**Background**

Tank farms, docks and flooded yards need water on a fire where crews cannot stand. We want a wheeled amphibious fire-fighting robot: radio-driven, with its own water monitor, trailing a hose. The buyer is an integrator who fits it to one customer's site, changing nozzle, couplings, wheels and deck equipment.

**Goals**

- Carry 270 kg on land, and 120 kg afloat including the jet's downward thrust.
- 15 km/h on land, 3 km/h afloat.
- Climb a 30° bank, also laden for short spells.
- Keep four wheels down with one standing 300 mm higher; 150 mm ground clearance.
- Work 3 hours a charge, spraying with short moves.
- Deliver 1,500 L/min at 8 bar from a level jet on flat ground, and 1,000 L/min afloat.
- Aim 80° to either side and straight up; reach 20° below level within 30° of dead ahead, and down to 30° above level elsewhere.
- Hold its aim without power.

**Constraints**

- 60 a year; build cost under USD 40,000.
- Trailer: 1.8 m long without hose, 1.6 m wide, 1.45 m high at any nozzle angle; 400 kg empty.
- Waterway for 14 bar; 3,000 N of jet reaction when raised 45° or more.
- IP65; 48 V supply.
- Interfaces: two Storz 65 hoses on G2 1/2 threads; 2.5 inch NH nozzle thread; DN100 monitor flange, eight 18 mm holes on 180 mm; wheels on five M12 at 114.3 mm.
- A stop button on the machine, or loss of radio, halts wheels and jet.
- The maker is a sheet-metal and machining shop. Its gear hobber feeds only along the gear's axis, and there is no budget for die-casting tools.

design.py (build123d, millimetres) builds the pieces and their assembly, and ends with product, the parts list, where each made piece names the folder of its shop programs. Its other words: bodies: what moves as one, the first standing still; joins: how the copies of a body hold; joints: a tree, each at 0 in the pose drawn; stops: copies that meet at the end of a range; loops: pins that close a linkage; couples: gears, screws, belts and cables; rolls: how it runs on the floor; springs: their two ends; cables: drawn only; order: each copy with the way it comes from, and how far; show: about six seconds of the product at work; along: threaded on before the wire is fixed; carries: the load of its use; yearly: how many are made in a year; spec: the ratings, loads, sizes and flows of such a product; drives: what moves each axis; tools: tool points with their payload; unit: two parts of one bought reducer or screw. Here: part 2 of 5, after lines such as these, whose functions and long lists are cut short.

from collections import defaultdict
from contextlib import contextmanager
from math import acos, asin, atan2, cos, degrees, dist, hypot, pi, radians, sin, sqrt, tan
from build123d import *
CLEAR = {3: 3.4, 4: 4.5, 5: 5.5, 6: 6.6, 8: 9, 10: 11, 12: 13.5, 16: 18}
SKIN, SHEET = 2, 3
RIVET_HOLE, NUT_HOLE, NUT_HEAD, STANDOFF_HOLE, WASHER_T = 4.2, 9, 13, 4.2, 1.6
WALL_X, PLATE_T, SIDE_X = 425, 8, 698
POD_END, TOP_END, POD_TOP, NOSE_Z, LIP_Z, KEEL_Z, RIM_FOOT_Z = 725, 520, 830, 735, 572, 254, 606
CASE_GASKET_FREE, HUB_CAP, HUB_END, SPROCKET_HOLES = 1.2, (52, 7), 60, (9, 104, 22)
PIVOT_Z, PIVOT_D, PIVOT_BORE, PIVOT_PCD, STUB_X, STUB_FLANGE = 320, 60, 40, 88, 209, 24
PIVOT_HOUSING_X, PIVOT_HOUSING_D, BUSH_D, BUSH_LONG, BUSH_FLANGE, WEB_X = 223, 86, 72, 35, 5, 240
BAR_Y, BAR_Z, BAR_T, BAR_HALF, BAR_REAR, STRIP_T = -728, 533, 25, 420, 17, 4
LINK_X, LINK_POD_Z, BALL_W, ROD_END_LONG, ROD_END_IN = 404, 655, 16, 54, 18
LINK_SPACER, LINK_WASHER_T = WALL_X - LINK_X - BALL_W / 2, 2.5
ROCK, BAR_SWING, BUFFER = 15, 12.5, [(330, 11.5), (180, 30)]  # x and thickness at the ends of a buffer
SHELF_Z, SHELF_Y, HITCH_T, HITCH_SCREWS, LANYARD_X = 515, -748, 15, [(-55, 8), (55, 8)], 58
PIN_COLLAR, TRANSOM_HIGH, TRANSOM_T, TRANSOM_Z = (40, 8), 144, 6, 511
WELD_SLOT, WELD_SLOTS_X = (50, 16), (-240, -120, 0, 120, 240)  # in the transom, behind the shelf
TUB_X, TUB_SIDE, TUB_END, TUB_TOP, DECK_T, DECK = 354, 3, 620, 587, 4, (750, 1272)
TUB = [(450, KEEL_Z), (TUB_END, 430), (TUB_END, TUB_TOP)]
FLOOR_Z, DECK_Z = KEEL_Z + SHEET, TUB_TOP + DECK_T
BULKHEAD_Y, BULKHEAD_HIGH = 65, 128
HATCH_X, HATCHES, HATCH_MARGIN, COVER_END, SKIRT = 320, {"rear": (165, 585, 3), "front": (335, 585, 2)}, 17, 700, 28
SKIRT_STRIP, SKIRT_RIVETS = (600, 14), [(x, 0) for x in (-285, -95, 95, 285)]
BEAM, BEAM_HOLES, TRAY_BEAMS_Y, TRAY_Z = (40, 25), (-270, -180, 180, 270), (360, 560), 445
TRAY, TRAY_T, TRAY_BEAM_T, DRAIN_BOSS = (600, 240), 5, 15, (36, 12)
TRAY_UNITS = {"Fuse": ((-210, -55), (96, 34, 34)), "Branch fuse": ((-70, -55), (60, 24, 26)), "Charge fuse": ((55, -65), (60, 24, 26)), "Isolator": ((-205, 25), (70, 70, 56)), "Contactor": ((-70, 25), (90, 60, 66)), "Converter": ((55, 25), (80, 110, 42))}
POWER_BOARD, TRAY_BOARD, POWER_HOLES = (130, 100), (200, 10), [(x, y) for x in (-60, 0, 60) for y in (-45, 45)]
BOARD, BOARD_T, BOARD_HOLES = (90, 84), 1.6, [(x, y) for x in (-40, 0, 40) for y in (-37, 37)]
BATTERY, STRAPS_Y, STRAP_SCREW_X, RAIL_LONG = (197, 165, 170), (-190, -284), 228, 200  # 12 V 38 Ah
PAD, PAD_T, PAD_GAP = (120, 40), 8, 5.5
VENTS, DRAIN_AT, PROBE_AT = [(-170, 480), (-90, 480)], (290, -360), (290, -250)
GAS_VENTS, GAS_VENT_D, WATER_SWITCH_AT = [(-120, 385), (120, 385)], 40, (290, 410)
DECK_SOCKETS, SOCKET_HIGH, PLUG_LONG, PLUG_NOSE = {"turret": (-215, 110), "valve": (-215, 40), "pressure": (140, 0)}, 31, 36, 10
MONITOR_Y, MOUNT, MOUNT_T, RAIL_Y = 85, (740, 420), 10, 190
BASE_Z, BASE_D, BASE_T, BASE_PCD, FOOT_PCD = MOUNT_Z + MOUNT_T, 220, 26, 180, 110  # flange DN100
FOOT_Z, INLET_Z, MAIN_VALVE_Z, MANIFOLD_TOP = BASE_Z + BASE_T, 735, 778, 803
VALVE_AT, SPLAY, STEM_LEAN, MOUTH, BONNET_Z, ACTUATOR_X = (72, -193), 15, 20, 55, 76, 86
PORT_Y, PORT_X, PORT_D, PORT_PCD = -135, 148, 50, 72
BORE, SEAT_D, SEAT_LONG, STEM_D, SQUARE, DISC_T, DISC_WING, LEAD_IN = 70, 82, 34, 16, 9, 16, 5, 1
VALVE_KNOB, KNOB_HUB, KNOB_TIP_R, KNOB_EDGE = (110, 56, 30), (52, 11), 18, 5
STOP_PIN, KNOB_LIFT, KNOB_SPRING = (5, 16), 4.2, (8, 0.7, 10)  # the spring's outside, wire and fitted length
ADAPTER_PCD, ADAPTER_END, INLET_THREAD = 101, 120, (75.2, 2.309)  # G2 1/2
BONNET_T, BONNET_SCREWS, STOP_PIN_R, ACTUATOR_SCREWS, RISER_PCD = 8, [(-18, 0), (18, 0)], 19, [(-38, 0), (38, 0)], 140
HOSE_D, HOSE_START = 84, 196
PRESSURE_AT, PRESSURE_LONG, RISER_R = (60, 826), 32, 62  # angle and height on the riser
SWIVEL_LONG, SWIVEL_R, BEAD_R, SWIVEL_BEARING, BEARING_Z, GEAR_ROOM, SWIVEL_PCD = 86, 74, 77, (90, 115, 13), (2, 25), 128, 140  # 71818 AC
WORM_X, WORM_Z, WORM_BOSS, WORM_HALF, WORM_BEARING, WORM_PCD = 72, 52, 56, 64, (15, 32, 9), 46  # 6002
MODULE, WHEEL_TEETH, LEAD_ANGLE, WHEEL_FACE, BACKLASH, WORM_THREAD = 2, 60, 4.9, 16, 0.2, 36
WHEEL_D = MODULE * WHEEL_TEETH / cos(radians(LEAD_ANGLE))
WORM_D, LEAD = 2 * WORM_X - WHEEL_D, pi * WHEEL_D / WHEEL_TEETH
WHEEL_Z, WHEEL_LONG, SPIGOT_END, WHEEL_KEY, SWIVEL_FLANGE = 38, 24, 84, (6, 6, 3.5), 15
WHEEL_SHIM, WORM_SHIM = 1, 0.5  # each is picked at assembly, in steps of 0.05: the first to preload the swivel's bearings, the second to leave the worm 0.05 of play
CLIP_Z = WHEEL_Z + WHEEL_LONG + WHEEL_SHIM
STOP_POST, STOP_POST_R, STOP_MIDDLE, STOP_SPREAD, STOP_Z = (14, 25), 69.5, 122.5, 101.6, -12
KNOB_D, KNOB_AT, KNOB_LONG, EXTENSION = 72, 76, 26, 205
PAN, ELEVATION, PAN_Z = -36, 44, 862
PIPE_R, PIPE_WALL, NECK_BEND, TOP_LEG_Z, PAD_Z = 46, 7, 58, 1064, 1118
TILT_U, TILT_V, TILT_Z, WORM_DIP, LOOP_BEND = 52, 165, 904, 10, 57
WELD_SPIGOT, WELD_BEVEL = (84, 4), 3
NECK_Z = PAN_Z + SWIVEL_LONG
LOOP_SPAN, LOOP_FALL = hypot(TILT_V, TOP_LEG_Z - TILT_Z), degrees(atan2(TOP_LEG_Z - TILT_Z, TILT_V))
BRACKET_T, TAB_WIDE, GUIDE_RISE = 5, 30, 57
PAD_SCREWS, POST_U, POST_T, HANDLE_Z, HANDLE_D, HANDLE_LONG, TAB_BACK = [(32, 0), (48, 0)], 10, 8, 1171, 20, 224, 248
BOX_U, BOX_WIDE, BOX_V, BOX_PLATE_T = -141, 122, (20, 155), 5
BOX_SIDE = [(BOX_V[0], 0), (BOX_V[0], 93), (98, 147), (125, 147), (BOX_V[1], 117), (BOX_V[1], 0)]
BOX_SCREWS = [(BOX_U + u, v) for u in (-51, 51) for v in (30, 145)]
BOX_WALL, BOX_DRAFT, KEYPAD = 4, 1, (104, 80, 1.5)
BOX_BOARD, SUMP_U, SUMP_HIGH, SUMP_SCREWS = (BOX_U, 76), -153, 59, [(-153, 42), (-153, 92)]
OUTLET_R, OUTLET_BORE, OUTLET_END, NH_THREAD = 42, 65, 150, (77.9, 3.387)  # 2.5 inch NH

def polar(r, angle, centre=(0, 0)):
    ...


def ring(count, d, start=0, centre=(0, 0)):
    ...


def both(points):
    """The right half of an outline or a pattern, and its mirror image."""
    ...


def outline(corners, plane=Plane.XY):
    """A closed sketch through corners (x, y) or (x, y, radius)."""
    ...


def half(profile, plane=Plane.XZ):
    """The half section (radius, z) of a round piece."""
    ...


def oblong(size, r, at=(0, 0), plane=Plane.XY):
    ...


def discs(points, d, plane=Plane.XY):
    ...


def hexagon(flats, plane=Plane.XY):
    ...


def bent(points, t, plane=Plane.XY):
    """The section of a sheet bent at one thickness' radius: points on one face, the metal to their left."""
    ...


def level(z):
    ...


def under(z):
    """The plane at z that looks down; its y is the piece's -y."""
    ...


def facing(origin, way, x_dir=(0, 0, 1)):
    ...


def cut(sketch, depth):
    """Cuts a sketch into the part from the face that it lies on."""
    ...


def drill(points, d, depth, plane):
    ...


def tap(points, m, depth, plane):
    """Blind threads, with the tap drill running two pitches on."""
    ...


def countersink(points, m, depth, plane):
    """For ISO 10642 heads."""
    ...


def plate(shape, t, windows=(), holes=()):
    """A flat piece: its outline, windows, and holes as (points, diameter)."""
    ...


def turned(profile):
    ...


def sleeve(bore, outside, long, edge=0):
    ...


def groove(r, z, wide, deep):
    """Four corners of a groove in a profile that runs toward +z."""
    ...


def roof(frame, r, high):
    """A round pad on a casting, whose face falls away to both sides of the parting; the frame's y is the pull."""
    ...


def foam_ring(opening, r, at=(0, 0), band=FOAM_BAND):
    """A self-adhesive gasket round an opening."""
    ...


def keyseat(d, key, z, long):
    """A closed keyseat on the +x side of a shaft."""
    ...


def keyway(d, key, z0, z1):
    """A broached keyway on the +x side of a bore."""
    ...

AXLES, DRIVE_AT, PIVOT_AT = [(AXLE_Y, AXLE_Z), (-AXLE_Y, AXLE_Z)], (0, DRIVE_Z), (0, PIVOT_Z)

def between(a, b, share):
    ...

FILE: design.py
def make_link_spacer():
    """Clamped by its bolt, its wide foot takes the bending that the bolt's thread could not."""
    return turned([(6.1, 0), (15, 0), (15, 5), (7.7, LINK_SPACER), (6.1, LINK_SPACER)])


def make_rod_end():
    """ISO 12240-4, M12 male, 54 from the ball to the tip; the shank points to +x."""
    with BuildPart() as part:
        Cylinder(16, 12)
        revolve(outline([(12, 0), (ROD_END_LONG, 0), (ROD_END_LONG, 6), (22, 6), (12, 5)]), Axis.X)
        Sphere(11.15, mode=Mode.SUBTRACT)
    return part.part


def make_rod_ball():
    with BuildPart() as part:
        Sphere(11.1)
        Box(30, 30, BALL_W, mode=Mode.INTERSECT)
        Cylinder(6, BALL_W, mode=Mode.SUBTRACT)
    return part.part


def make_buffer():
    """A wedge of 80 Shore A that the bar meets flat."""
    return plate(outline([(BUFFER[1][0], 0), (BUFFER[0][0], 0), *[(x, thick, 3) for x, thick in BUFFER]]), BAR_T)


# ---------------------------------------------------------------- tub
def make_tub_bottom():
    with BuildPart() as part:
        extrude(bent([(-y, z) for y, z in TUB[::-1]] + TUB, SHEET, Plane.YZ), TUB_X, both=True)
        rear = Plane.XZ.offset(TUB_END)
        drill(VENTS, 16.4, SHEET, rear)
        drill([DRAIN_AT, WATER_SWITCH_AT], 16.4, SHEET, level(FLOOR_Z))
    return part.part


def make_tub_side():
    """It stands 5 proud of the bottom, for the fillet weld."""
    return plate(outline(both([(TUB[0][0] + 2, KEEL_Z - 5, 10), (TUB_END + 5, TUB[1][1] - 2, 10), (TUB_END + 5, TUB_TOP)])), TUB_SIDE, holes=[([PIVOT_AT], PIVOT_HOUSING_D + 0.4)])


def make_transom():
    """Inside the stern, from side to side, it backs the buffers and the shelf of the differential bar; slot welds tie it to the skin behind the shelf."""
    slots = [oblong(WELD_SLOT, TRANSOM_T, (x, SHELF_Z + PLATE_T / 2)) for x in WELD_SLOTS_X]
    return plate(oblong((2 * TUB_X, TRANSOM_HIGH), 10, (0, TRANSOM_Z)), TRANSOM_T, slots, [(VENTS, 40)])


def make_drain_boss():
    return sleeve(16, *DRAIN_BOSS)


def make_bulkhead():
    """The bottom corners are clipped, so that bilge water can pass."""
    return plate(outline(both([(TUB_X - 14, 0), (TUB_X, 14), (TUB_X, BULKHEAD_HIGH)])), TUB_SIDE)


def make_pivot_web():
    """Welded to both bulkheads and to the floor, which takes the pod's push when the robot turns."""
    return plate(outline(both([(BULKHEAD_Y - 10, 0), (BULKHEAD_Y, 10), (BULKHEAD_Y, BULKHEAD_HIGH)])), PLATE_T, holes=[([(0, PIVOT_Z - FLOOR_Z)], PIVOT_HOUSING_D + 0.4)])


def hatch_opening(end, way=1):
    near, far, _ = HATCHES[end]
    return oblong((2 * HATCH_X, far - near), 20, (0, way * (near + far) / 2))


def hatch_screws(end, way=1):
    near, far, steps = HATCHES[end]
    x, y0, y1 = HATCH_X + HATCH_MARGIN, near - HATCH_MARGIN, far + HATCH_MARGIN
    return [(x * i / 2, way * (y0 + (y1 - y0) * j / steps)) for i in range(-2, 3) for j in range(steps + 1) if abs(i) == 2 or j in (0, steps)]


MOUNT_BOLTS = [(x, y) for x in BEAM_HOLES for y in (-RAIL_Y, RAIL_Y)]


def make_deck():
    holes = [(hatch_screws("front") + hatch_screws("rear", -1), NUT_HOLE), ([(x, y + MONITOR_Y) for x, y in MOUNT_BOLTS], CLEAR[10]), (list(DECK_SOCKETS.values()), 16)]
    return plate(oblong(DECK, 10), DECK_T, [hatch_opening("front"), hatch_opening("rear", -1)], holes)


SKIRT_FACE = facing((0, COVER_END, SKIN - SKIRT + SKIRT_STRIP[1] / 2), (0, 1, 0), (1, 0, 0))


def hatch_cover(end):
    with BuildPart() as part:
        extrude(bent([(COVER_END, SKIN - SKIRT), (COVER_END, SKIN), (HATCHES[end][0] - 2 * HATCH_MARGIN, SKIN)], SKIN, Plane.YZ), DECK[0] / 2, both=True)
        drill(hatch_screws(end), CLEAR[6], SKIN, level(SKIN))
        drill(GAS_VENTS, GAS_VENT_D + 0.4, SKIN, level(SKIN))
        drill(SKIRT_RIVETS, RIVET_HOLE, SKIN, SKIRT_FACE)
    return part.part


def make_skirt_strip():
    """Behind a cover's skirt, it stiffens the edge."""
    return plate(oblong(SKIRT_STRIP, 2), SKIN, holes=[(SKIRT_RIVETS, RIVET_HOLE)])


def hatch_gasket(end):
    near, far, _ = HATCHES[end]
    return foam_ring((2 * HATCH_X, far - near), 20, (0, (near + far) / 2))


def make_rear_cover():
    return hatch_cover("rear")


def make_front_cover():
    with BuildPart() as part:
        add(hatch_cover("front"))
        drill([ISOLATOR_AT], 16.3, SKIN, level(SKIN))
    return part.part


def make_rear_gasket():
    return hatch_gasket("rear")


def make_front_gasket():
    return hatch_gasket("front")


def flat_bar(long, holes, d):
    return plate(oblong((long, BEAM[0]), 0), BEAM[1], holes=[([(x, 0) for x in holes], d)])


def make_cross_beam():
    with BuildPart() as part:
        extrude(oblong((2 * TUB_X, BEAM[0]), 0), BEAM[1])
        tap([(x, 0) for x in BEAM_HOLES], 10, 18, level(BEAM[1]))
    return part.part


def make_tray_beam():
    return plate(oblong((2 * TUB_X, BEAM[0]), 0), TRAY_BEAM_T, holes=[([(x, 0) for x in BEAM_HOLES[::3]], 10)])


def make_monitor_rail():
    return flat_bar(MOUNT[0], BEAM_HOLES, CLEAR[10])


def make_battery_rail():
    return flat_bar(RAIL_LONG, [y - sum(STRAPS_Y) / 2 for y in STRAPS_Y], 8)


def make_battery_strap():
    x, high = BATTERY[0] + PAD_GAP, BATTERY[2] + PAD_GAP - BEAM[1]
    with BuildPart() as part:
        extrude(bent([(-x - 44, 0), (-x, 0), (-x, high), (x, high), (x, 0), (x + 44, 0)], SHEET, Plane.XZ), 20, both=True)
        drill(both([(STRAP_SCREW_X, 0)]), CLEAR[8], SHEET, level(SHEET))
    return part.part


def make_battery_pad():
    """Foam on the bulkheads and the straps, which takes up the batteries' tolerance."""
    return plate(oblong(PAD, 0), PAD_T)


BATTERY_POSTS = [(-70, 55), (70, 55)]


def make_battery():
    with BuildPart() as part:
        extrude(oblong(BATTERY[:2], 6), BATTERY[2])
        fillet(part.edges().group_by(Axis.Z)[-1], 3)
        extrude(discs(BATTERY_POSTS, 18, level(BATTERY[2])), 12)
    return part.part


def make_shelf():
    with BuildPart() as part:
        extrude(outline(both([(TUB_X, -TUB_END - BAR_Y), (TUB_X, SHELF_Y - BAR_Y, 12)])), PLATE_T)
        drill([(0, 0)], 16.5, PLATE_T, level(PLATE_T))
        countersink(HITCH_SCREWS, 8, PLATE_T, level(PLATE_T))
    return part.part


def unit_screws(name):
    (x, y), size = TRAY_UNITS[name]
    return [(x + way * (size[0] / 2 + 8), y) for way in (-1, 1)]


def unit_posts(name):
    """In and out; the converter has a second pair, for minus."""
    (x, y), size = TRAY_UNITS[name]
    return [(x + way * (size[0] / 2 - 14), y + aside) for aside in ((-30, 30) if name == "Converter" else (0,)) for way in (-1, 1)]


TRAY_Y = sum(TRAY_BEAMS_Y) / 2
ISOLATOR_SHAFT_D, ISOLATOR_CAM_Z = 7.94, 30
ISOLATOR_AT, ISOLATOR_KNOB_Z = (TRAY_UNITS["Isolator"][0][0], TRAY_Y + TRAY_UNITS["Isolator"][0][1]), DECK_Z + 32  # its shaft comes up through the front cover
TRAY_BOLTS = [(x, y - TRAY_Y) for x in BEAM_HOLES[::3] for y in TRAY_BEAMS_Y]


def board_holes(at, holes=BOARD_HOLES):
    return [(at[0] + x, at[1] + y) for x, y in holes]


def make_tray():
    return plate(oblong(TRAY, 10), TRAY_T, holes=[(TRAY_BOLTS, CLEAR[10]), ([p for name in TRAY_UNITS for p in unit_screws(name)], 5), (board_holes(TRAY_BOARD, POWER_HOLES), STANDOFF_HOLE)])


def make_tray_unit(name):
    """Switchgear with two feet and its terminal posts."""
    (x, y), size = TRAY_UNITS[name]
    with BuildPart() as part:
        extrude(oblong((size[0] + 32, min(size[1], 40)), 5), 4)
        extrude(oblong(size[:2], 5), size[2] - 10)
        extrude(discs([(u - x, v - y) for u, v in unit_posts(name)], 18, level(size[2] - 10)), 10)
        drill([(u - x, v - y) for u, v in unit_screws(name)], CLEAR[5], 4, level(4))
        if name == "Isolator":
            drill([(0, 0)], 8, 30, level(size[2] - 10))
            cut(oblong((13, 13), 0, (4.5, -4.5), level(ISOLATOR_CAM_Z + 8.1)), 8.2)
    return part.part


def make_isolator_shaft():
    """Its cam turns a quarter turn in the switch, from on to off."""
    with BuildPart() as part:
        extrude(discs([(0, 0)], ISOLATOR_SHAFT_D, level(20)), ISOLATOR_KNOB_Z - TRAY_Z - TRAY_T - 6)
        extrude(oblong((10, 4), 0, (5, 0), level(ISOLATOR_CAM_Z)), 8)
    return part.part


def make_isolator_knob():
    with BuildPart() as part:
        extrude(discs([(0, 0)], 20) + oblong((8, 56), 3), 14)
        drill([(0, 0)], 8, 14, level(14))
        drill([(0, 0)], 5, 8, facing((10, 0, 7), (1, 0, 0)))
    return part.part


def make_control_board():
    return plate(oblong(BOARD, 3), BOARD_T, holes=[(BOARD_HOLES, 3.2)])


def make_power_board():
    return plate(oblong(POWER_BOARD, 3), BOARD_T, holes=[(POWER_HOLES, 3.2)])


def make_vent():
    return turned([(0, -14), (8, -14), (8, 0), (15, 0), (15, 6), (12, 7), (12, 22, 3), (0, 22)])


def make_gas_vent():
    r = GAS_VENT_D / 2
    return turned([(15, -12), (r, -12), (r, 0), (26, 0), (26, 4), (24, 5), (24, 14, 4), (0, 14), (0, 10), (15, 10)])


def make_water_switch():
    """Under the keel, it tells the controller that the robot is afloat."""
    return turned([(0, -24), (6, -24), (6, -16), (8, -16), (8, 0), (13, 0), (13, 4), (4, 4), (0, 8)])


def make_deck_socket():
    """It is screwed into the deck before the monitor goes on, and stands up through the monitor plate."""
    with BuildPart() as part:
        revolve(half([(0, -8), (8, -8), (8, SOCKET_HIGH), (6, SOCKET_HIGH), (6, SOCKET_HIGH + PLUG_NOSE), (0, SOCKET_HIGH + PLUG_NOSE)]), Axis.Z)
        extrude(hexagon(19), 5)
    return part.part


def make_cable_plug():
    """M12 to IEC 61076-2; its origin is the shoulder of the socket that it is screwed on."""
    return turned([(6, 2), (8, 2), (8, 14), (7, 15), (7, PLUG_LONG - 8), (5, PLUG_LONG), (0, PLUG_LONG), (0, PLUG_NOSE + 1), (6, PLUG_NOSE + 1)])


def plug_nose(frame):
    """The M12 socket of a bought unit."""
    extrude(discs([(0, 0)], 12, frame.offset(PLUG_NOSE)), -PLUG_NOSE - 2)


def make_drain_plug():
    return turned([(0, -14), (8, -14), (8, 0), (14, 0), (14, 3), (12, 4), (0, 4)])


def make_leak_probe():
    return plate(oblong((24, 40), 4), 12)


# ---------------------------------------------------------------- monitor base
def make_monitor_plate():
    holes = [(MOUNT_BOLTS, CLEAR[10]), (ring(8, BASE_PCD, 22.5), CLEAR[16]), ([(0, 0)], FOOT_PCD + 24), ([(x, y - MONITOR_Y) for x, y in DECK_SOCKETS.values()], 32)]
    return plate(oblong(MOUNT, 15), MOUNT_T, holes=holes)


def make_base_flange():
    r = BASE_D / 2
    with BuildPart() as part:
        revolve(half([(35, 0), (r - 1, 0), (r, 1), (r, BASE_T - 3), (r - 3, BASE_T), (35, BASE_T)]), Axis.Z)
        drill(ring(8, BASE_PCD, 22.5), CLEAR[16], BASE_T, level(BASE_T))
        drill(ring(6, FOOT_PCD), CLEAR[10], BASE_T, level(BASE_T))
    return part.part


def branch(way):
    """An inlet's frame at its valve: z points out of the mouth, x along the leaning stem."""
    out, across = Vector(way * sin(radians(SPLAY)), -cos(radians(SPLAY)), 0), Vector(way * cos(radians(SPLAY)), sin(radians(SPLAY)), 0)
    return Plane((way * VALVE_AT[0], VALVE_AT[1], INLET_Z), x_dir=across * sin(radians(STEM_LEAN)) + Vector(0, 0, cos(radians(STEM_LEAN))), z_dir=out)


def stem_frame(way):
    """A valve's frame: z along the stem, x along the flow. Way 0 is the main valve."""
    return Plane(branch(way).origin, x_dir=branch(way).z_dir, z_dir=branch(way).x_dir) if way else facing((0, 0, MAIN_VALVE_Z), (-1, 0, 0))


def port(way):
    return facing((way * PORT_X, PORT_Y, INLET_Z), (way, 0, 0))


def spin(profile, frame, mode=Mode.ADD):
    """Revolves a half section about the frame's z axis."""
    revolve(half(profile, Plane(frame.origin, x_dir=frame.x_dir, z_dir=-frame.y_dir)), Axis(frame.origin, frame.z_dir), mode=mode)


def manifold_body(stock=0):
    """The outside, parted at the height of the inlets."""
    top, foot = MANIFOLD_TOP + stock, FOOT_Z - stock
    with BuildPart() as part:
        revolve(half([(0, foot), (69, foot), (71, 674), (81, 690, 12), (83, INLET_Z), (80, top), (0, top)]), Axis.Z)
        for way in (1, -1):
            spin([(0, -185), (25, -184), (44, -140, 60), (45, -78, 40), (61, -38, 40), (61, 14, 30), (57, 32), (58, MOUTH), (0, MOUTH)], branch(way))
            spin([(0, 30), (44, 30), (26 - 0.4 * stock, BONNET_Z + stock), (0, BONNET_Z + stock)], stem_frame(way))
            spin([(0, -82), (36, -82), (41, -40), (44, -12), (44, 0), (0, 0)], port(way))
        for size, at, z in (((42, 92), -67, top), ((20, 50), -66, 700)):
            loft([oblong((46, 96), 8, (-66.5, 0), level(INLET_Z)), oblong(size, 8, (at, 0), level(z))], ruled=True)
    return part.part


def manifold_room():
    """The cored passage."""
    with BuildPart() as part:
        revolve(half([(0, 680), (64, 680, 12), (72, 712), (72, 757, 10), (31, 757), (31, 764), (38, 764), (38, MANIFOLD_TOP + 1), (0, MANIFOLD_TOP + 1)]), Axis.Z)
        for way in (1, -1):
            spin([(0, -176), (18, -176), (35, -136, 50), (36, -74, 30), (44, -50, 16), (32, -26), (32, -14), (38, -14), (38, MOUTH + 1), (0, MOUTH + 1)], branch(way))
            spin([(0, -80), (30, -80), (30, -34), (22, -20), (22, 1), (0, 1)], port(way))
    return part.part


def lead_in(d, mouth, angle=30):
    """At the mouth of a bore that seals are pushed into."""
    spin([(0, 0), (0, -LEAD_IN / tan(radians(angle))), (d / 2, -LEAD_IN / tan(radians(angle))), (d / 2 + LEAD_IN, 0)], mouth, Mode.SUBTRACT)


def make_manifold():
    with BuildPart() as part:
        add(manifold_body())
        add(manifold_room(), mode=Mode.SUBTRACT)
        tap(ring(6, FOOT_PCD), 10, 17, under(FOOT_Z))
        tap(ring(6, RISER_PCD), 8, 16, level(MANIFOLD_TOP) * Rot(0, 0, 30))
        for mouth, deep in ((level(MANIFOLD_TOP), MANIFOLD_TOP - MAIN_VALVE_Z), (branch(1).offset(MOUTH), MOUTH), (branch(-1).offset(MOUTH), MOUTH)):
            drill([(0, 0)], SEAT_D, deep + SEAT_LONG / 2, mouth)
            drill([(0, 0)], BORE, deep + SEAT_LONG / 2 + 10, mouth)
            lead_in(SEAT_D, mouth)
        for way, high in ((1, BONNET_Z), (-1, BONNET_Z), (0, ACTUATOR_X)):
            drill([(0, 0)], STEM_D, high, stem_frame(way).offset(high))
            drill([(0, 0)], SQUARE, 51, stem_frame(way))
            lead_in(STEM_D, stem_frame(way).offset(high), 45)
        cut(oblong((100, 110), 0, (-15, 0), stem_frame(0).offset(ACTUATOR_X + 5)), 5)
        tap([(y, x) for x, y in ACTUATOR_SCREWS], 6, 10, stem_frame(0).offset(ACTUATOR_X))
        for way in (1, -1):
            tap(ring(4, ADAPTER_PCD, 45), 6, 14, branch(way).offset(MOUTH))
            tap(BONNET_SCREWS, 5, 10, stem_frame(way).offset(BONNET_Z))
            drill([(0, 0)], PORT_D, 28, port(way))
            lead_in(PORT_D, port(way))
            tap(ring(4, PORT_PCD, 45), 5, 10, port(way))
    return part.part


LINER_D, LINER_LONG, STEM_NECK = SEAT_D + 0.4, SEAT_LONG + 0.8, 12.4
LINER_HOLES = (STEM_NECK - 0.4, SQUARE - 0.5)


def make_valve_liner():
    """Rubber, a little larger than its room and tight on the stem; z along the flow, the stem along x."""
    with BuildPart() as part:
        add(sleeve(BORE, LINER_D, LINER_LONG, 0.5))
        stem = facing((LINER_D / 2, 0, LINER_LONG / 2), (1, 0, 0))
        drill([(0, 0)], LINER_HOLES[0], 20, stem)
        drill([(0, 0)], LINER_HOLES[1], LINER_D + 1, stem)
    return part.part


DISC_R, DISC_SQUARE = BORE / 2 + 0.6, 21

def make_valve_disc():
    """A slice of a ball, which sinks 0.6 into the liner; the stem lies along x, in a rib between two thin wings.

    Disc and stem are coated with PTFE: at 14 bar the narrow rim takes 4 N m to turn, and the stem, under 5.4 kN, 3 N m.
    """
    with BuildPart() as part:
        Sphere(DISC_R)
        Box(SEAT_D, SEAT_D, DISC_T, mode=Mode.INTERSECT)
        for face in (level(DISC_T / 2), under(-DISC_T / 2)):
            for way in (1, -1):
                cut(oblong((SEAT_D, SEAT_D), 0, (0, way * (SEAT_D + DISC_T) / 2), face), (DISC_T - DISC_WING) / 2)
        drill([(0, 0)], SQUARE, 2 * DISC_R, Plane.YZ.offset(DISC_R))
        cut(oblong((SQUARE, SQUARE), 0, plane=Plane.YZ.offset(DISC_R)), DISC_R - DISC_SQUARE)
    return part.part


STEM_RING_Z, STEM_TOP = 62, 98
STEM_SQUARES = [(DISC_SQUARE + 0.5, DISC_R - 0.1, SQUARE - 0.06), (BONNET_Z + BONNET_T + 0.5, STEM_TOP, SQUARE - 0.15)]  # from, to and across flats: in the disc, and in a knob or the actuator's 9 mm socket to ISO 5211


def stem_profile():
    r, a, b, step, neck = STEM_D / 2 - 0.04, SQUARE / 2 - 0.04, STEM_NECK / 2, STEM_SQUARES[0][0], LINER_D / 2
    return [(0, -50), (a - 1.5, -50), (a, -47), (a, step), (b, step), (b, neck), (r - 0.5, neck), (r, neck + 0.5), *groove(r, STEM_RING_Z - 1.3, 2.65, 1.55), (r, BONNET_Z - 0.2), (b, BONNET_Z - 0.2), (b, STEM_TOP), (0, STEM_TOP)]


def make_valve_stem():
    """Its tapered tip draws the holes of liner and disc into line."""
    with BuildPart() as part:
        revolve(half(stem_profile()), Axis.Z)
        for z0, z1, flats in STEM_SQUARES:
            extrude(oblong((20, 20), 0, plane=level(z0)) - oblong((flats, flats), 0, plane=level(z0)), z1 - z0, mode=Mode.SUBTRACT)
        tap([(0, 0)], 5, 11, level(STEM_TOP))
    return part.part


def make_bonnet():
    with BuildPart() as part:
        add(sleeve(12.6, 52, BONNET_T, 0.5))
        countersink(BONNET_SCREWS, 5, BONNET_T, level(BONNET_T))
        drill([(0, STOP_PIN_R)], STOP_PIN[0], BONNET_T, level(BONNET_T))
    return part.part


KNOB_SQUARE, KNOB_SOCKET, SHOULDER_LONG = SQUARE + 0.15, STEM_TOP - BONNET_Z - BONNET_T - 0.5, 12
KNOB_SEAT, KNOB_STEP = (KNOB_SOCKET + SHOULDER_LONG - less for less in (KNOB_SPRING[2], KNOB_LIFT))
KNOB_BORES = [(11, KNOB_STEP), (8.5, KNOB_SEAT), (6.3, 0)]
LOCK_HOLES, LOCK_D, LOCK_DEEP, SLOT_DEEP = ring(4, 2 * STOP_PIN_R)[:2], STOP_PIN[0] + 0.3, 9, 4


def stop_slot():
    with BuildSketch() as sketch:
        SlotArc(Edge.make_circle(STOP_PIN_R, start_angle=1.2, end_angle=88.8), STOP_PIN[0] + 0.8)
    return sketch.sketch


def knob_wing(plane=Plane.XY):
    """A lozenge that is long in y."""
    long, r = VALVE_KNOB[0] / 2, VALVE_KNOB[1] / 2
    taper = asin((r - KNOB_TIP_R) / (long - KNOB_TIP_R))
    return outline([(way * x, way * y, corner) for way in (1, -1) for x, y, corner in ((r / cos(taper), 0, r), (0, r / sin(taper), KNOB_TIP_R))], plane)


def make_valve_knob():
    """Its wing lies along the flow when open, and 80 N at each tip give the 7 N m. It is lifted to unlock, and then rides on the stop pin in a quarter-turn slot; at either end the spring drops a hole over the pin."""
    high = VALVE_KNOB[2]
    with BuildPart() as part:
        extrude(knob_wing(level(KNOB_HUB[1])), high - KNOB_HUB[1])
        fillet(part.edges().group_by(Axis.Z)[-1], KNOB_EDGE)
        extrude(discs([(0, 0)], KNOB_HUB[0]), KNOB_HUB[1])
        for d, floor in KNOB_BORES:
            drill([(0, 0)], d, high - floor, level(high))
        cut(oblong((KNOB_SQUARE, KNOB_SQUARE), 0, plane=under(0)), KNOB_SOCKET)
        extrude(stop_slot(), SLOT_DEEP, dir=(0, 0, 1), mode=Mode.SUBTRACT)
        drill(LOCK_HOLES, LOCK_D, LOCK_DEEP, level(LOCK_DEEP))
    return part.part


def make_knob_spring():
    outside, wire, long = KNOB_SPRING
    return sleeve(outside - 2 * wire, outside, long)


def make_shoulder_screw():
    """ISO 7379, 6 x M5 x 12."""
    return socket_screw(5, 9.5, [(2.5, 0), (3, 0), (3, SHOULDER_LONG), (5, SHOULDER_LONG), (5, SHOULDER_LONG + 4.5)], SHOULDER_LONG + 4.5)


def nose(r, long, start):
    """A pilot with a groove for a 2 mm O-ring, from its tip at start."""
    return [(r - 1, start), (r - 0.04, start + 1.5), *groove(r - 0.04, start + long / 2 - 1, 2.65, 1.5), (r - 0.04, start + long)]


def make_inlet_adapter():
    a, end, thread = BORE / 2, ADAPTER_END - MOUTH, INLET_THREAD[0] / 2
    with BuildPart() as part:
        long = MOUTH - SEAT_LONG / 2
        revolve(half([(a, -long), *nose(SEAT_D / 2, long, -long), (56, 0), (56, 12), (54, 14), (43, 14), (43, 26), (45, 28), (45, end - 2), (43, end), (thread + 1, end), (thread, end - 1), (thread, end - 22), (thread + 0.5, end - 22), (thread + 0.5, end - 27), (a, end - 27)]), Axis.Z)
        drill(ring(4, ADAPTER_PCD, 45), CLEAR[6], 14, level(14))
    return part.part


def make_port_cap():
    """It closes a core hole; the middle screw is a drain and test port."""
    with BuildPart() as part:
        revolve(half([(0, -12), *nose(PORT_D / 2, 12, -12), (46, 0), (46, 8), (44, 10), (26, 10), (18, 15), (0, 15)]), Axis.Z)
        drill(ring(4, PORT_PCD, 45), CLEAR[5], 10, level(10))
        drill([(0, 0)], 8, 14, level(15))
        drill([(0, 0)], 6.8, 27, level(15))
    return part.part


ACTUATOR_LONG, ACTUATOR_SOCKET = 100, facing((-30, 0, 60), (-1, 0, 0))


def make_valve_actuator():
    """It sets the valve to any angle, and shuts it from its own capacitors when its supply is cut."""
    with BuildPart() as part:
        revolve(half([(12.2, 0), (30, 0), (30, ACTUATOR_LONG - 20), (34, ACTUATOR_LONG - 18), (36, ACTUATOR_LONG, 2), (32, ACTUATOR_LONG), (32, ACTUATOR_LONG - 2), (0, ACTUATOR_LONG - 2), (0, 30.2), (12.2, 30.2)]), Axis.Z)
        extrude(oblong((30, 92), 8) - discs([(0, 0)], 50), 8)
        drill([(y, x) for x, y in ACTUATOR_SCREWS], CLEAR[6], 8, level(8))
        plug_nose(ACTUATOR_SOCKET)
    return part.part


def make_actuator_output():
    with BuildPart() as part:
        extrude(discs([(0, 0)], 24, level(0.5)), 29.5)
        cut(oblong((SQUARE, SQUARE), 0, plane=under(0)), STEM_TOP - ACTUATOR_X)
    return part.part


def make_storz_coupling():
    """Storz 65: the fixed half with its G2 1/2 tail, and the hose half."""
    a, thread = OUTLET_BORE / 2 - 3, INLET_THREAD[0] / 2
    return turned([(a, -24), (thread, -24), (thread, 0), (49, 0), (49, 10, 2), (42, 10), (42, 20), (54, 20), (54, 46), (57, 46), (57, 56, 2), (50, 62), (46, 72), (38, 76), (38, 128), (a, 128)])


def make_fixed_coupling():
    """Storz 65: the fixed half alone, ready for a second hose."""
    a, thread = OUTLET_BORE / 2 - 3, INLET_THREAD[0] / 2
    return turned([(a, -24), (thread, -24), (thread, 0), (49, 0), (49, 10, 2), (42, 10), (42, 20), (54, 20), (54, 46), (a, 46)])


def make_coupling_guard():
    return turned([(54, 20), (61, 20, 3), (61, 46, 3), (54, 46)])


HOSE_PATH = [(0, 0, 0), (0, 56, 0), (12, 220, -16), (28, 390, -56), (28, 595, -135), (8, 780, -213), (-5, 885, -255)]  # aside, astern and up from the coupling; it ends at the waterline


def make_hose():
    with BuildPart() as part:
        with BuildLine() as path:
            Line(*HOSE_PATH[:2])
            Spline(*HOSE_PATH[1:], tangents=[(0, 1, 0), Vector(HOSE_PATH[-1]) - HOSE_PATH[-2]])
        sweep(discs([(0, 0)], HOSE_D, Plane.XZ) - discs([(0, 0)], 76, Plane.XZ), path.line)
    return part.part


def make_hose_binding():
    return sleeve(HOSE_D - 0.4, HOSE_D + 2, 7)


# ---------------------------------------------------------------- swivels
SEAL_Z, SEAL_GROOVE, KEY_Z, WHEEL_KEY_LONG = 75.5, 4.15, 50, 18


def spigot():
    """The outside of a swivel's spigot, from its shoulder to its tip."""
    r = SWIVEL_BEARING[0] / 2
    return [(48, BEARING_Z[0]), (r + 0.005, BEARING_Z[0]), (r + 0.005, WHEEL_Z - 1), (r - 0.05, WHEEL_Z), *groove(r - 0.05, CLIP_Z - 0.15, 2.15, 1.25), *groove(r - 0.05, SEAL_Z - SEAL_GROOVE / 2, SEAL_GROOVE, 2.7), (r - 0.05, SPIGOT_END - 2), (r - 1, SPIGOT_END)]


PRESSURE_FACE, PAN_STOP_FACE = (facing((*polar(RISER_R - 1, a), z), (*polar(1, a), 0)) for a, z in ((PRESSURE_AT[0], PRESSURE_AT[1] - PAN_Z), (STOP_MIDDLE, STOP_Z)))
STOP_POSTS, RISER_SPOT = [polar(STOP_POST_R, STOP_MIDDLE + way * STOP_SPREAD) for way in (1, -1)], 16


def make_riser():
    foot, long = MANIFOLD_TOP - PAN_Z, MANIFOLD_TOP - MAIN_VALVE_Z - SEAT_LONG / 2
    with BuildPart() as part:
        revolve(half([(BORE / 2, foot - long), *nose(SEAT_D / 2, long, foot - long), (78, foot), (78, foot + 11), (77, foot + 12), (RISER_R, foot + 12), (RISER_R, -3), (RISER_R - 1, -2), (48, -2), *spigot(), (BORE / 2, SPIGOT_END)]), Axis.Z)
        drill(ring(6, RISER_PCD, 30), CLEAR[8], 12, level(foot + 12))
        keyseat(SWIVEL_BEARING[0], WHEEL_KEY, KEY_Z, WHEEL_KEY_LONG)
        for face in (PRESSURE_FACE, PAN_STOP_FACE):
            drill([(0, 0)], RISER_SPOT, 1, face.offset(1))
        tap([(0, 0)], 6, 13, PAN_STOP_FACE)
        drill([(0, 0)], 10, 11, PRESSURE_FACE)
        drill([(0, 0)], 9, RISER_R - BORE / 2, PRESSURE_FACE)
    return part.part


def make_pressure_sensor():
    """Behind the main valve, it reads the pressure that the nozzle gets."""
    with BuildPart() as part:
        revolve(half([(0, -9), (5, -9), (5, 0), (7, 0), (7, PRESSURE_LONG - 4), (4, PRESSURE_LONG), (0, PRESSURE_LONG)]), Axis.Z)
        extrude(hexagon(15, level(19)), 7)
    return part.part


def make_stop_post():
    """Two on a swivel housing end its travel: at pan they meet a third on the riser, at tilt the elbow."""
    r, long = STOP_POST[0] / 2, STOP_POST[1]
    return turned([(CLEAR[6] / 2, 0), (r, 0), (r, long - 0.5), (r - 0.5, long), (5.25, long), (5.25, long - 6.5), (CLEAR[6] / 2, long - 6.5)])


def worm_end(way):
    """The face at the motor (1) or knob (-1) end of the worm's bore."""
    return facing((-WORM_X, way * WORM_HALF, WORM_Z), (0, way, 0), (-1, 0, 0))


PLUG_FACE = facing((0, -BEAD_R - 1, 44), (0, -1, 0))


def swivel_body():
    """The outside, parted through its axis and square to the worm."""
    end = SWIVEL_LONG
    with BuildPart() as part:
        revolve(half([(0, 0), (BEAD_R, 0), (BEAD_R, 9, 3), (SWIVEL_R, 13, 3), (SWIVEL_R, end - 20, 3), (BEAD_R, end - 16, 3), (BEAD_R, end), (0, end)]), Axis.Z)
        spin([(0, -2 * WORM_HALF), (WORM_BOSS / 2, -2 * WORM_HALF), (WORM_BOSS / 2 + 2, -WORM_HALF), (WORM_BOSS / 2, 0), (0, 0)], worm_end(1))
        spin([(0, -10), (14, -10), (10, 0), (0, 0)], PLUG_FACE)
        extrude(oblong((end - 12, 10), 3, (-1, 0), PLUG_FACE.offset(-7)), 5.5, taper=12)
        with Locations((*polar(SWIVEL_R - 14, -45), PLUG_FACE.origin.Z)):
            Sphere(18)
    return part.part


def swivel_bore():
    r, w, end = SWIVEL_BEARING[1] / 2 - 0.015, SWIVEL_BEARING[2], SWIVEL_LONG
    return [(r + 0.8, 0), (r, 0.8), (r, BEARING_Z[0] + w), (54, BEARING_Z[0] + w), (54, BEARING_Z[1]), (r, BEARING_Z[1]), (r, WHEEL_Z - 0.8), (r + 0.8, WHEEL_Z), (GEAR_ROOM / 2, WHEEL_Z), (GEAR_ROOM / 2, end - 0.8), (GEAR_ROOM / 2 + 0.8, end)]


def make_swivel_housing():
    end = SWIVEL_LONG
    with BuildPart() as part:
        add(swivel_body())
        revolve(half([(0, 0), *swivel_bore(), (0, end)]), Axis.Z, mode=Mode.SUBTRACT)
        drill([(0, 0)], WORM_BEARING[1], 2 * WORM_HALF, worm_end(1))
        tap(ring(6, SWIVEL_PCD), 6, 11.5, level(end))
        tap([(x, -y) for x, y in STOP_POSTS], 6, 13, under(0))
        for way in (1, -1):
            tap(ring(3, WORM_PCD), 4, 10, worm_end(way))
            lead_in(WORM_BEARING[1], worm_end(way))
        drill([(0, 0)], 6, 16, PLUG_FACE)  # grease port
    return part.part


def wheel_teeth(plane):
    """Involute teeth, one of them on +x."""
    r, pressure = WHEEL_D / 2, atan2(tan(radians(20)), cos(radians(LEAD_ANGLE)))
    involute = lambda angle: tan(angle) - angle
    wide = lambda at: degrees((LEAD / 2 - BACKLASH) / WHEEL_D + involute(pressure) - involute(acos(r * cos(pressure) / at)))
    radii, step = (r - 1.25 * MODULE, r - 0.1 * MODULE, r + MODULE), 360 / WHEEL_TEETH
    with BuildSketch(plane) as sketch:
        with BuildLine():
            for k in range(WHEEL_TEETH):
                rise, fall = ([polar(at, k * step + way * wide(at)) for at in radii] for way in (-1, 1))
                ThreePointArc(*rise)
                Line(rise[2], fall[2])
                ThreePointArc(*fall)
                Line(fall[0], polar(radii[0], (k + 1) * step - wide(radii[0])))
        make_face()
    return sketch.sketch


WHEEL_TEETH_Z = WORM_Z - WHEEL_Z - WHEEL_FACE / 2


def wheel_blank(tip):
    a, long, z = SWIVEL_BEARING[0] / 2, WHEEL_LONG, WHEEL_TEETH_Z
    return turned([(a, 0.5), (a + 0.5, 0), (51, 0), (51, z), (tip, z), (tip, z + WHEEL_FACE), (51, z + WHEEL_FACE), (51, long), (a + 0.5, long), (a, long - 0.5)])


# The hobber feeds only along the axis, so the wheel has helical teeth and no throat, and beds in on the hard worm
def make_worm_wheel():
    twist = degrees(WHEEL_FACE * tan(radians(LEAD_ANGLE)) / (WHEEL_D / 2))
    with BuildPart() as teeth:
        loft([wheel_teeth(level(WHEEL_TEETH_Z + WHEEL_FACE * k) * Rot(0, 0, twist * (k - 0.5))) for k in (0, 1)], ruled=True)
        drill([(0, 0)], 104, 30, level(30))
    with BuildPart() as part:
        add(wheel_blank(54))
        add(teeth.part)
        keyway(SWIVEL_BEARING[0], WHEEL_KEY, 0, WHEEL_LONG)
    return part.part


WORM_JOURNAL, WORM_SHANK, WORM_TIP, WORM_RING = WORM_HALF - 5, 18.4, 98, -67
WORM_ROOT, WORM_ROOT_GAP = WORM_D / 2 - 1.25 * MODULE, LEAD / 2 + BACKLASH - 2.5 * MODULE * tan(radians(20))


def worm_blank():
    a, j, r, tip, t = WORM_BEARING[0] / 2 + 0.003, WORM_JOURNAL, WORM_SHANK / 2, WORM_D / 2 + MODULE, WORM_THREAD / 2
    shoulder = j - WORM_BEARING[2]
    knob_end = [(0, -WORM_TIP), (4.5, -WORM_TIP), (4.98, 0.5 - WORM_TIP), (4.98, -74), (5.95, -73), *groove(5.95, WORM_RING - 1, 2, 1.15), (5.95, -j), (a - 0.5, -j), (a, 0.5 - j), (a, -shoulder)]
    return turned([*knob_end, (r, -shoulder), (r, -t - 4), (tip, -t), (tip, t), (r, t + 4), (r, shoulder), (a, shoulder), (a, j), (7.3, j + 1), (7.3, j + 9.5), (6.8, j + 10), (0, j + 10)])


def make_worm():
    """One start, right-handed, with hard, polished flanks; a slot takes the motor's tang, a flat the knob's set screw."""
    top, flare = WORM_ROOT + 6, WORM_ROOT_GAP / 2 + 6 * tan(radians(20))
    with BuildPart() as turn:
        with BuildLine() as path:
            Helix(LEAD, LEAD, WORM_D / 2)
        sweep(half([(WORM_ROOT, -WORM_ROOT_GAP / 2), (top - 1, 0.364 - flare), (top - 1, flare - 0.364), (WORM_ROOT, WORM_ROOT_GAP / 2)]), path.line, is_frenet=True)
    with BuildPart() as part:
        add(worm_blank())
        for k in range(-4, 4):
            with Locations((0, 0, k * LEAD)):
                add(turn.part, mode=Mode.SUBTRACT)
        cut(oblong((20, 4), 0, plane=level(WORM_JOURNAL + 10)), 8)
        cut(oblong((4, 12), 0, (-6, 0), under(-WORM_TIP)), 20)
    return part.part


def make_worm_cap():
    with BuildPart() as part:
        r, nose = WORM_BEARING[1] / 2 - 0.03, WORM_JOURNAL - WORM_HALF - WORM_SHIM
        revolve(half([(13, nose), (r - 0.5, nose), (r, nose + 0.5), (r, 0), (WORM_BOSS / 2, 0), (WORM_BOSS / 2, 5), (WORM_BOSS / 2 - 1, 6), (6, 6), (6, 0), (7, -2), (13, -2)]), Axis.Z)
        drill(ring(3, WORM_PCD), CLEAR[4], 6, level(6))
    return part.part


def make_worm_shim():
    """Under the cap's flange."""
    return plate(discs([(0, 0)], WORM_BOSS), WORM_SHIM, holes=[([(0, 0)], WORM_BEARING[1] + 0.4), (ring(3, WORM_PCD), CLEAR[4])])


GEARMOTOR_LONG, GEARMOTOR_SOCKET = 138, facing((-19, 0, 122), (-1, 0, 0))


def make_gearmotor():
    """Its absolute encoder counts turns without supply, so the axis keeps its place through a stop and under the override knob."""
    with BuildPart() as part:
        revolve(half([(13, -5), (15.97, -5), (15.97, 0), (WORM_BOSS / 2, 0), (WORM_BOSS / 2, 6), (19, 6), (19, 50), (18, 50), (18, 52), (19, 52), (19, GEARMOTOR_LONG, 3), (0, GEARMOTOR_LONG), (0, 30.2), (6.2, 30.2), (6.2, 5.5), (9, 5.5), (9, -2), (13, -2)]), Axis.Z)
        drill(ring(3, WORM_PCD), CLEAR[4], 6, level(6))
        plug_nose(GEARMOTOR_SOCKET)
    return part.part


def make_gearmotor_shaft():
    with BuildPart() as part:
        extrude(discs([(0, 0)], 12, level(5)), 25)
        extrude(oblong((10, 3.96), 0, plane=level(-2)), 7)
    return part.part


def make_override_knob():
    r, end = KNOB_D / 2, KNOB_LONG
    with BuildPart() as part:
        revolve(half([(5, 0), (14, 0), (15, 1), (15, 11), (r - 2, 11), (r, 13), (r, end - 1), (r - 1, end), (32, end), (32, end - 2), (5, end - 2)]), Axis.Z)
        drill([(0, 0)], 5, 12, facing((-15, 0, 6), (-1, 0, 0)))
    return part.part


def make_knob_cap():
    return turned([(0, 0), (31.4, 0), (31.9, 0.5), (31.9, 2), (30, 3), (0, 3)])


def make_shaft_sleeve():
    with BuildPart() as part:
        add(sleeve(10, 22, 36, 0.5))
        drill([(-9, 0), (9, 0)], 5, 8, facing((-11, 0, 18), (-1, 0, 0)))
    return part.part


def make_knob_shaft():
    with BuildPart() as part:
        extrude(discs([(0, 0)], 10), EXTENSION)
        for plane in (level(EXTENSION), level(20)):
            cut(oblong((4, 12), 0, (-6, 0), plane), 20)
    return part.part


# ---------------------------------------------------------------- waterway
SEAL_NOSE = SWIVEL_LONG - 68


# The end of a waterway casting that closes a swivel housing, from its nose to its rim
NOSE_R, PILOT_R, PILOT_LONG, SEAL_R = 52, GEAR_ROOM / 2 - 0.05, 4, 45.1
FLANGE_PROFILE = [(0, -SEAL_NOSE), (NOSE_R, -SEAL_NOSE), (NOSE_R, -PILOT_LONG), (PILOT_R, -PILOT_LONG), (PILOT_R, 0), (BEAD_R, 0), (BEAD_R, SWIVEL_FLANGE)]


def bend(r, start, centre, axis, angle, mode=Mode.ADD):
    """A round section of radius r on the plane start, carried about an axis through centre."""
    revolve(discs([(0, 0)], 2 * r, start), Axis(centre, axis), angle, mode=mode)


def seal_bore(frame):
    spin([(0, -SEAL_NOSE), (SEAL_R + 1, -SEAL_NOSE), (SEAL_R, 1 - SEAL_NOSE), (SEAL_R, 0), (0, 0)], frame, Mode.SUBTRACT)


def weld_bevel(end):
    """Half of the V round the pipe."""
    spin([(PIPE_R - WELD_BEVEL, 0), (PIPE_R + 1.5, -WELD_BEVEL - 1.5), (PIPE_R + WELD_BEVEL + 3, 0)], end, Mode.SUBTRACT)


NECK_RISE = TOP_LEG_Z - NECK_Z - NECK_BEND
NECK_END = facing((NECK_BEND, 0, TOP_LEG_Z - NECK_Z), (1, 0, 0), (0, 1, 0))
NECK_SCREWS, COLLAR_R = ring(6, SWIVEL_PCD)[1:], 61


def neck_body():
    with BuildPart() as part:
        revolve(half([*FLANGE_PROFILE, (COLLAR_R, SWIVEL_FLANGE), (COLLAR_R, 20), (60, 30, 3), (55, 34, 3), (54, 44, 4), (PIPE_R, 52, 6), (PIPE_R, NECK_RISE), (0, NECK_RISE)]), Axis.Z)
        bend(PIPE_R, level(NECK_RISE), (NECK_BEND, 0, NECK_RISE), (0, 1, 0), 90)
        pad = PAD_Z - NECK_Z + 3
        extrude(outline([(16, pad - 29), (NECK_BEND - 2, pad - 17), (NECK_BEND - 2, pad), (22, pad)], Plane.XZ), 13, both=True, taper=2)
        extrude(oblong((12, 34), 3, (0, 39), Plane.XZ.offset(PIPE_R - 2)), COLLAR_R - PIPE_R, taper=6)  # rib
        extrude(oblong((42, 14), 3, (2, 73), Plane.XZ.offset(PIPE_R - 9)), 11, taper=6)  # pad for the rating plate
    return part.part


def neck_room():
    r = PIPE_R - PIPE_WALL
    with BuildPart() as part:
        extrude(discs([(0, 0)], 2 * r, level(NECK_RISE)), -NECK_RISE - SEAL_NOSE)
        bend(r, level(NECK_RISE), (NECK_BEND, 0, NECK_RISE), (0, 1, 0), 90)
    return part.part


# The waterway is cast as neck and loop, and welded, so that each has one flat parting
def make_neck():
    """It rises from the pan swivel and turns to the right; the loop's spigot is welded into its end."""
    with BuildPart() as part:
        add(neck_body())
        add(neck_room(), mode=Mode.SUBTRACT)
        seal_bore(Plane.XY)
        drill(NECK_SCREWS, CLEAR[6], SWIVEL_FLANGE, level(SWIVEL_FLANGE))
        cut(oblong((120, 40), 0, plane=level(PAD_Z - NECK_Z + 5)), 5)
        tap(PAD_SCREWS, 6, 10.5, level(PAD_Z - NECK_Z))
        drill([(0, 0)], WELD_SPIGOT[0] + 0.1, WELD_SPIGOT[1] + 0.2, NECK_END)
        weld_bevel(NECK_END)
    return part.part


LOOP_FACE = TILT_U + SWIVEL_LONG - NECK_BEND
LOOP_SWEEP = LOOP_FACE + SWIVEL_FLANGE + LOOP_BEND
LOOP_FLANGE = Plane((LOOP_FACE, LOOP_SPAN, 0), x_dir=(0, sin(radians(LOOP_FALL - WORM_DIP)), -cos(radians(LOOP_FALL - WORM_DIP))), z_dir=(1, 0, 0))
LOOP_BACK, SPOT_FACE = facing(LOOP_FLANGE.offset(SWIVEL_FLANGE).origin, (1, 0, 0), (0, 1, 0)), 12
LOOP_SCREWS = [p for p in ring(6, SWIVEL_PCD) if LOOP_FLANGE.from_local_coords(p).Y > LOOP_SPAN - 60]
LOOP_START = facing((0, 0, 0), (-1, 0, 0), (0, 1, 0))


def loop_bends(r, out=0, skip=0):
    """A round section that far outside the loop's centre line; it leaves out the first degrees."""
    with BuildPart() as part:
        bend(r, facing((*polar(LOOP_SWEEP + out, skip - 90, (0, LOOP_SWEEP)), 0), (*polar(1, skip), 0)), (0, LOOP_SWEEP, 0), (0, 0, 1), 90 - skip)
        straight = facing((LOOP_SWEEP + out, LOOP_SPAN - LOOP_BEND, 0), (0, 1, 0))
        extrude(discs([(0, 0)], 2 * r, straight), LOOP_SWEEP + LOOP_BEND - LOOP_SPAN)
        bend(r, straight, (LOOP_SWEEP - LOOP_BEND, LOOP_SPAN - LOOP_BEND, 0), (0, 0, 1), 90)
    return part.part


def loop_pipe(r):
    with BuildPart() as part:
        add(loop_bends(r))
        extrude(discs([(0, 0)], 2 * r, LOOP_BACK), -SWIVEL_FLANGE - SEAL_NOSE)
    return part.part


def loop_body():
    with BuildPart() as part:
        add(loop_pipe(PIPE_R))
        spin([*FLANGE_PROFILE, (0, SWIVEL_FLANGE)], LOOP_FLANGE)
        add(roof(LOOP_BACK, BEAD_R, 0.5))
        add(loop_bends(2, PIPE_R - 1, 3))  # the bead along the parting
    return part.part


def make_loop():
    """It sweeps out, forward and down, and comes back in to the tilt swivel. Its flange is machined after the weld, true to the neck's."""
    with BuildPart() as part:
        add(loop_body())
        add(loop_pipe(PIPE_R - PIPE_WALL), mode=Mode.SUBTRACT)
        weld_bevel(LOOP_START)
        extrude(discs([(0, 0)], WELD_SPIGOT[0], LOOP_START) - discs([(0, 0)], 2 * (PIPE_R - PIPE_WALL), LOOP_START), WELD_SPIGOT[1])
        seal_bore(LOOP_FLANGE)
        drill(LOOP_SCREWS, CLEAR[6], SWIVEL_FLANGE, LOOP_FLANGE.offset(SWIVEL_FLANGE))
        drill(LOOP_SCREWS, SPOT_FACE, 3, LOOP_FLANGE.offset(SWIVEL_FLANGE + 3))
    return part.part


OUTLET_SPIGOT = facing((TILT_U, 0, 0), (1, 0, 0), (0, 0, -1))
NH_TIP = [(OUTLET_R, 116), (36.6, 116), (36.6, 124), (NH_THREAD[0] / 2, 126), (NH_THREAD[0] / 2, OUTLET_END - 2), (36.6, OUTLET_END), (0, OUTLET_END)]


def outlet_body():
    with BuildPart() as part:
        bend(OUTLET_R, level(TILT_U), (TILT_U, 0, TILT_U), (0, -1, 0), 90)
        spin([(0, -6), (36, -6), (48, -1), *spigot(), (0, SPIGOT_END)], OUTLET_SPIGOT)
        revolve(half([(0, TILT_U), (OUTLET_R, TILT_U), *NH_TIP]), Axis.Z)
    return part.part


def outlet_room():
    r = OUTLET_BORE / 2
    with BuildPart() as part:
        bend(r, level(TILT_U), (TILT_U, 0, TILT_U), (0, -1, 0), 90)
        extrude(discs([(0, 0)], 2 * r, OUTLET_SPIGOT), SPIGOT_END)
        extrude(discs([(0, 0)], 2 * r, level(TILT_U)), OUTLET_END - TILT_U)
    return part.part


def make_outlet():
    """The tilting elbow: a swivel spigot along x, and the 2.5 inch NH thread along z."""
    with BuildPart() as part:
        add(outlet_body())
        add(outlet_room(), mode=Mode.SUBTRACT)
        cut(oblong((WHEEL_KEY_LONG, WHEEL_KEY[0]), WHEEL_KEY[0] / 2, plane=facing((TILT_U + KEY_Z, SWIVEL_BEARING[0] / 2, 0), (0, 1, 0), (1, 0, 0))), WHEEL_KEY[2])
    return part.part


# ---------------------------------------------------------------- handle and control box
TURRET = Pos(0, MONITOR_Y) * Rot(0, 0, PAN)
TILT_SWIVEL = Plane((TILT_U, TILT_V, TILT_Z), x_dir=(0, -sin(radians(WORM_DIP)), -cos(radians(WORM_DIP))), z_dir=(1, 0, 0))
TAB_FACE = Plane(TILT_SWIVEL.from_local_coords((-WORM_X, -TAB_BACK, WORM_Z)) - Vector(0, 0, PAD_Z), x_dir=(1, 0, 0), z_dir=-TILT_SWIVEL.y_dir)


def make_handle_bracket():
    """It lies on the neck's pad; its tab carries the guide of the tilt knob's shaft."""
    u, v, z = TAB_FACE.origin
    knee, foot = v + (BRACKET_T - z) * tan(radians(WORM_DIP)), polar(GUIDE_RISE - 12, 90 - WORM_DIP, (v, z))
    with BuildPart() as part:
        extrude(bent([(24, BRACKET_T), (knee, BRACKET_T), foot], BRACKET_T, Plane.YZ.offset(u)), TAB_WIDE / 2, both=True)
        extrude(oblong((u + 8, 48), 0, ((u - 8) / 2, 0)), BRACKET_T)
        drill(PAD_SCREWS, CLEAR[6], BRACKET_T, level(BRACKET_T))
        drill([(0, GUIDE_RISE)], 7, BRACKET_T, TAB_FACE)
    return part.part


def make_shaft_guide():
    """It is set to the shaft before its screw is tightened."""
    return plate(oblong((TAB_WIDE, GUIDE_RISE + 27), 6, (0, (GUIDE_RISE - 3) / 2)), BRACKET_T, holes=[([(0, 0)], 12), ([(0, GUIDE_RISE)], 6)])


def make_handle_post():
    high = HANDLE_Z - PAD_Z - BRACKET_T
    with BuildPart() as part:
        extrude(outline(both([(16, 0), (16, high + 17, 15)])), POST_T)
        drill([(0, high)], HANDLE_D + 0.3, POST_T, level(POST_T))
    return part.part


HANDLE_WALL, DRIVER_D, DRIVER_HOLES = 2, 6.5, [u - POST_U for u, _ in PAD_SCREWS]  # under the grip, for the bracket's screws


def make_handle_bar():
    with BuildPart() as part:
        Cylinder(HANDLE_D / 2, HANDLE_LONG)
        Cylinder(HANDLE_D / 2 - HANDLE_WALL, HANDLE_LONG, mode=Mode.SUBTRACT)
        drill([(0, z) for z in DRIVER_HOLES], DRIVER_D, HANDLE_D, Plane.XZ.offset(HANDLE_D / 2))
    return part.part


def make_grip():
    long = (HANDLE_LONG - POST_T) / 2
    waves = [(17.5 if k % 2 else 12.5, 9 + 10 * k, 7) for k in range(10)]
    return turned([(HANDLE_D / 2 - 0.3, 0), (15.5, 0), *waves, (16, long + 4), (0, long + 4), (0, long), (HANDLE_D / 2 - 0.3, long)])


def make_guide_bush():
    return turned([(5.15, -5), (6.03, -5), (6.03, 0), (9, 0), (9, 1.5), (5.15, 1.5)])


BOX_PLATE_SCREWS, CABLE_SLOT = NECK_SCREWS[1:4], ((SUMP_U, 132), (64, 18))


def make_box_plate():
    left, right, (near, far) = BOX_U - BOX_WIDE / 2, BOX_U + BOX_WIDE / 2, BOX_V
    with BuildPart() as part:
        extrude(outline([(left, near, 7), (-110, near, 12), (-72, -48, 20), (-40, -76, 8), (-18, -66), (-18, 66), (-40, 76, 8), (right, 76, 6), (right, far, 7), (left, far, 7)]), BOX_PLATE_T)
        top = level(BOX_PLATE_T)
        drill([(0, 0)], 125, BOX_PLATE_T, top)
        cut(oblong(CABLE_SLOT[1], 8, CABLE_SLOT[0], top), BOX_PLATE_T)
        for points, d in ((BOX_PLATE_SCREWS, CLEAR[6]), (BOX_SCREWS, CLEAR[4]), (SUMP_SCREWS, 4), (board_holes(BOX_BOARD), STANDOFF_HOLE)):
            drill(points, d, BOX_PLATE_T, top)
    return part.part


KEYPAD_FACE = Plane((BOX_U, *between(*BOX_SIDE[1:3], 0.5)), x_dir=(1, 0, 0), z_dir=(0, BOX_SIDE[1][1] - BOX_SIDE[2][1], BOX_SIDE[2][0] - BOX_SIDE[1][0]))


BOX_BOSS, BOX_MIDDLE, BOX_LONG, SUMP_WIDE, SUMP_FLOOR, SUMP_DRAFT = 16, sum(BOX_V) / 2, BOX_V[1] - BOX_V[0], 98, 8, 8


def box_plan(inside, r, deep=0):
    less = 2 * (inside - deep * tan(radians(BOX_DRAFT)))
    return oblong((BOX_WIDE - less, BOX_LONG - less), r, (BOX_U, BOX_MIDDLE), level(-deep))


def box_bosses():
    """The four corners that take the screws."""
    return [oblong((2 * BOX_BOSS, 2 * BOX_BOSS), 6, (BOX_U + way * BOX_WIDE / 2, v)) for way in (1, -1) for v in BOX_V]


def box_shape(inside, roof_inside, r, draft, stock):
    """The drafted walls under the sloping roof, each that far inside the box's skin."""
    with BuildPart() as part:
        extrude(box_plan(inside, 0, stock), stock + BOX_SIDE[2][1] - roof_inside, taper=draft)
        split(bisect_by=KEYPAD_FACE.offset(-roof_inside), keep=Keep.BOTTOM)
        split(bisect_by=facing((BOX_U, *BOX_SIDE[3]), (0, 1, 1), (1, 0, 0)).offset(-roof_inside), keep=Keep.BOTTOM)
        fillet([e for e in part.edges() if e.center().Z > 1], r)
    return part.part


def box_body(stock=0):
    return box_shape(0, 0, 5, BOX_DRAFT, stock)


def box_room(stock=0):
    """The walls thicken toward the roof, which feeds them."""
    with BuildPart() as part:
        add(box_shape(BOX_WALL, BOX_WALL + KEYPAD[2], 2.5, BOX_DRAFT + 0.5, stock))
        for boss in box_bosses():
            extrude(boss, BOX_BOSS, both=True, mode=Mode.SUBTRACT)
    return part.part


def keypad_recess():
    return oblong((KEYPAD[0] + 1, KEYPAD[1] + 1), 6.5, plane=KEYPAD_FACE)


def make_control_box():
    """Its faced rim stands on the gasket, and the keypad lies in a recess."""
    with BuildPart() as part:
        add(box_body())
        add(box_room(), mode=Mode.SUBTRACT)
        tap([(u, -v) for u, v in BOX_SCREWS], 4, 10, under(0))
        cut(keypad_recess(), KEYPAD[2])
        drill([(0, 0)], 16, 2 * BOX_WALL, KEYPAD_FACE)
    return part.part


def make_box_gasket():
    return plate(box_plan(0, 7), CASE_GASKET_FREE, [box_plan(BOX_WALL + 1, 0) - box_bosses()], [(BOX_SCREWS, CLEAR[4])])
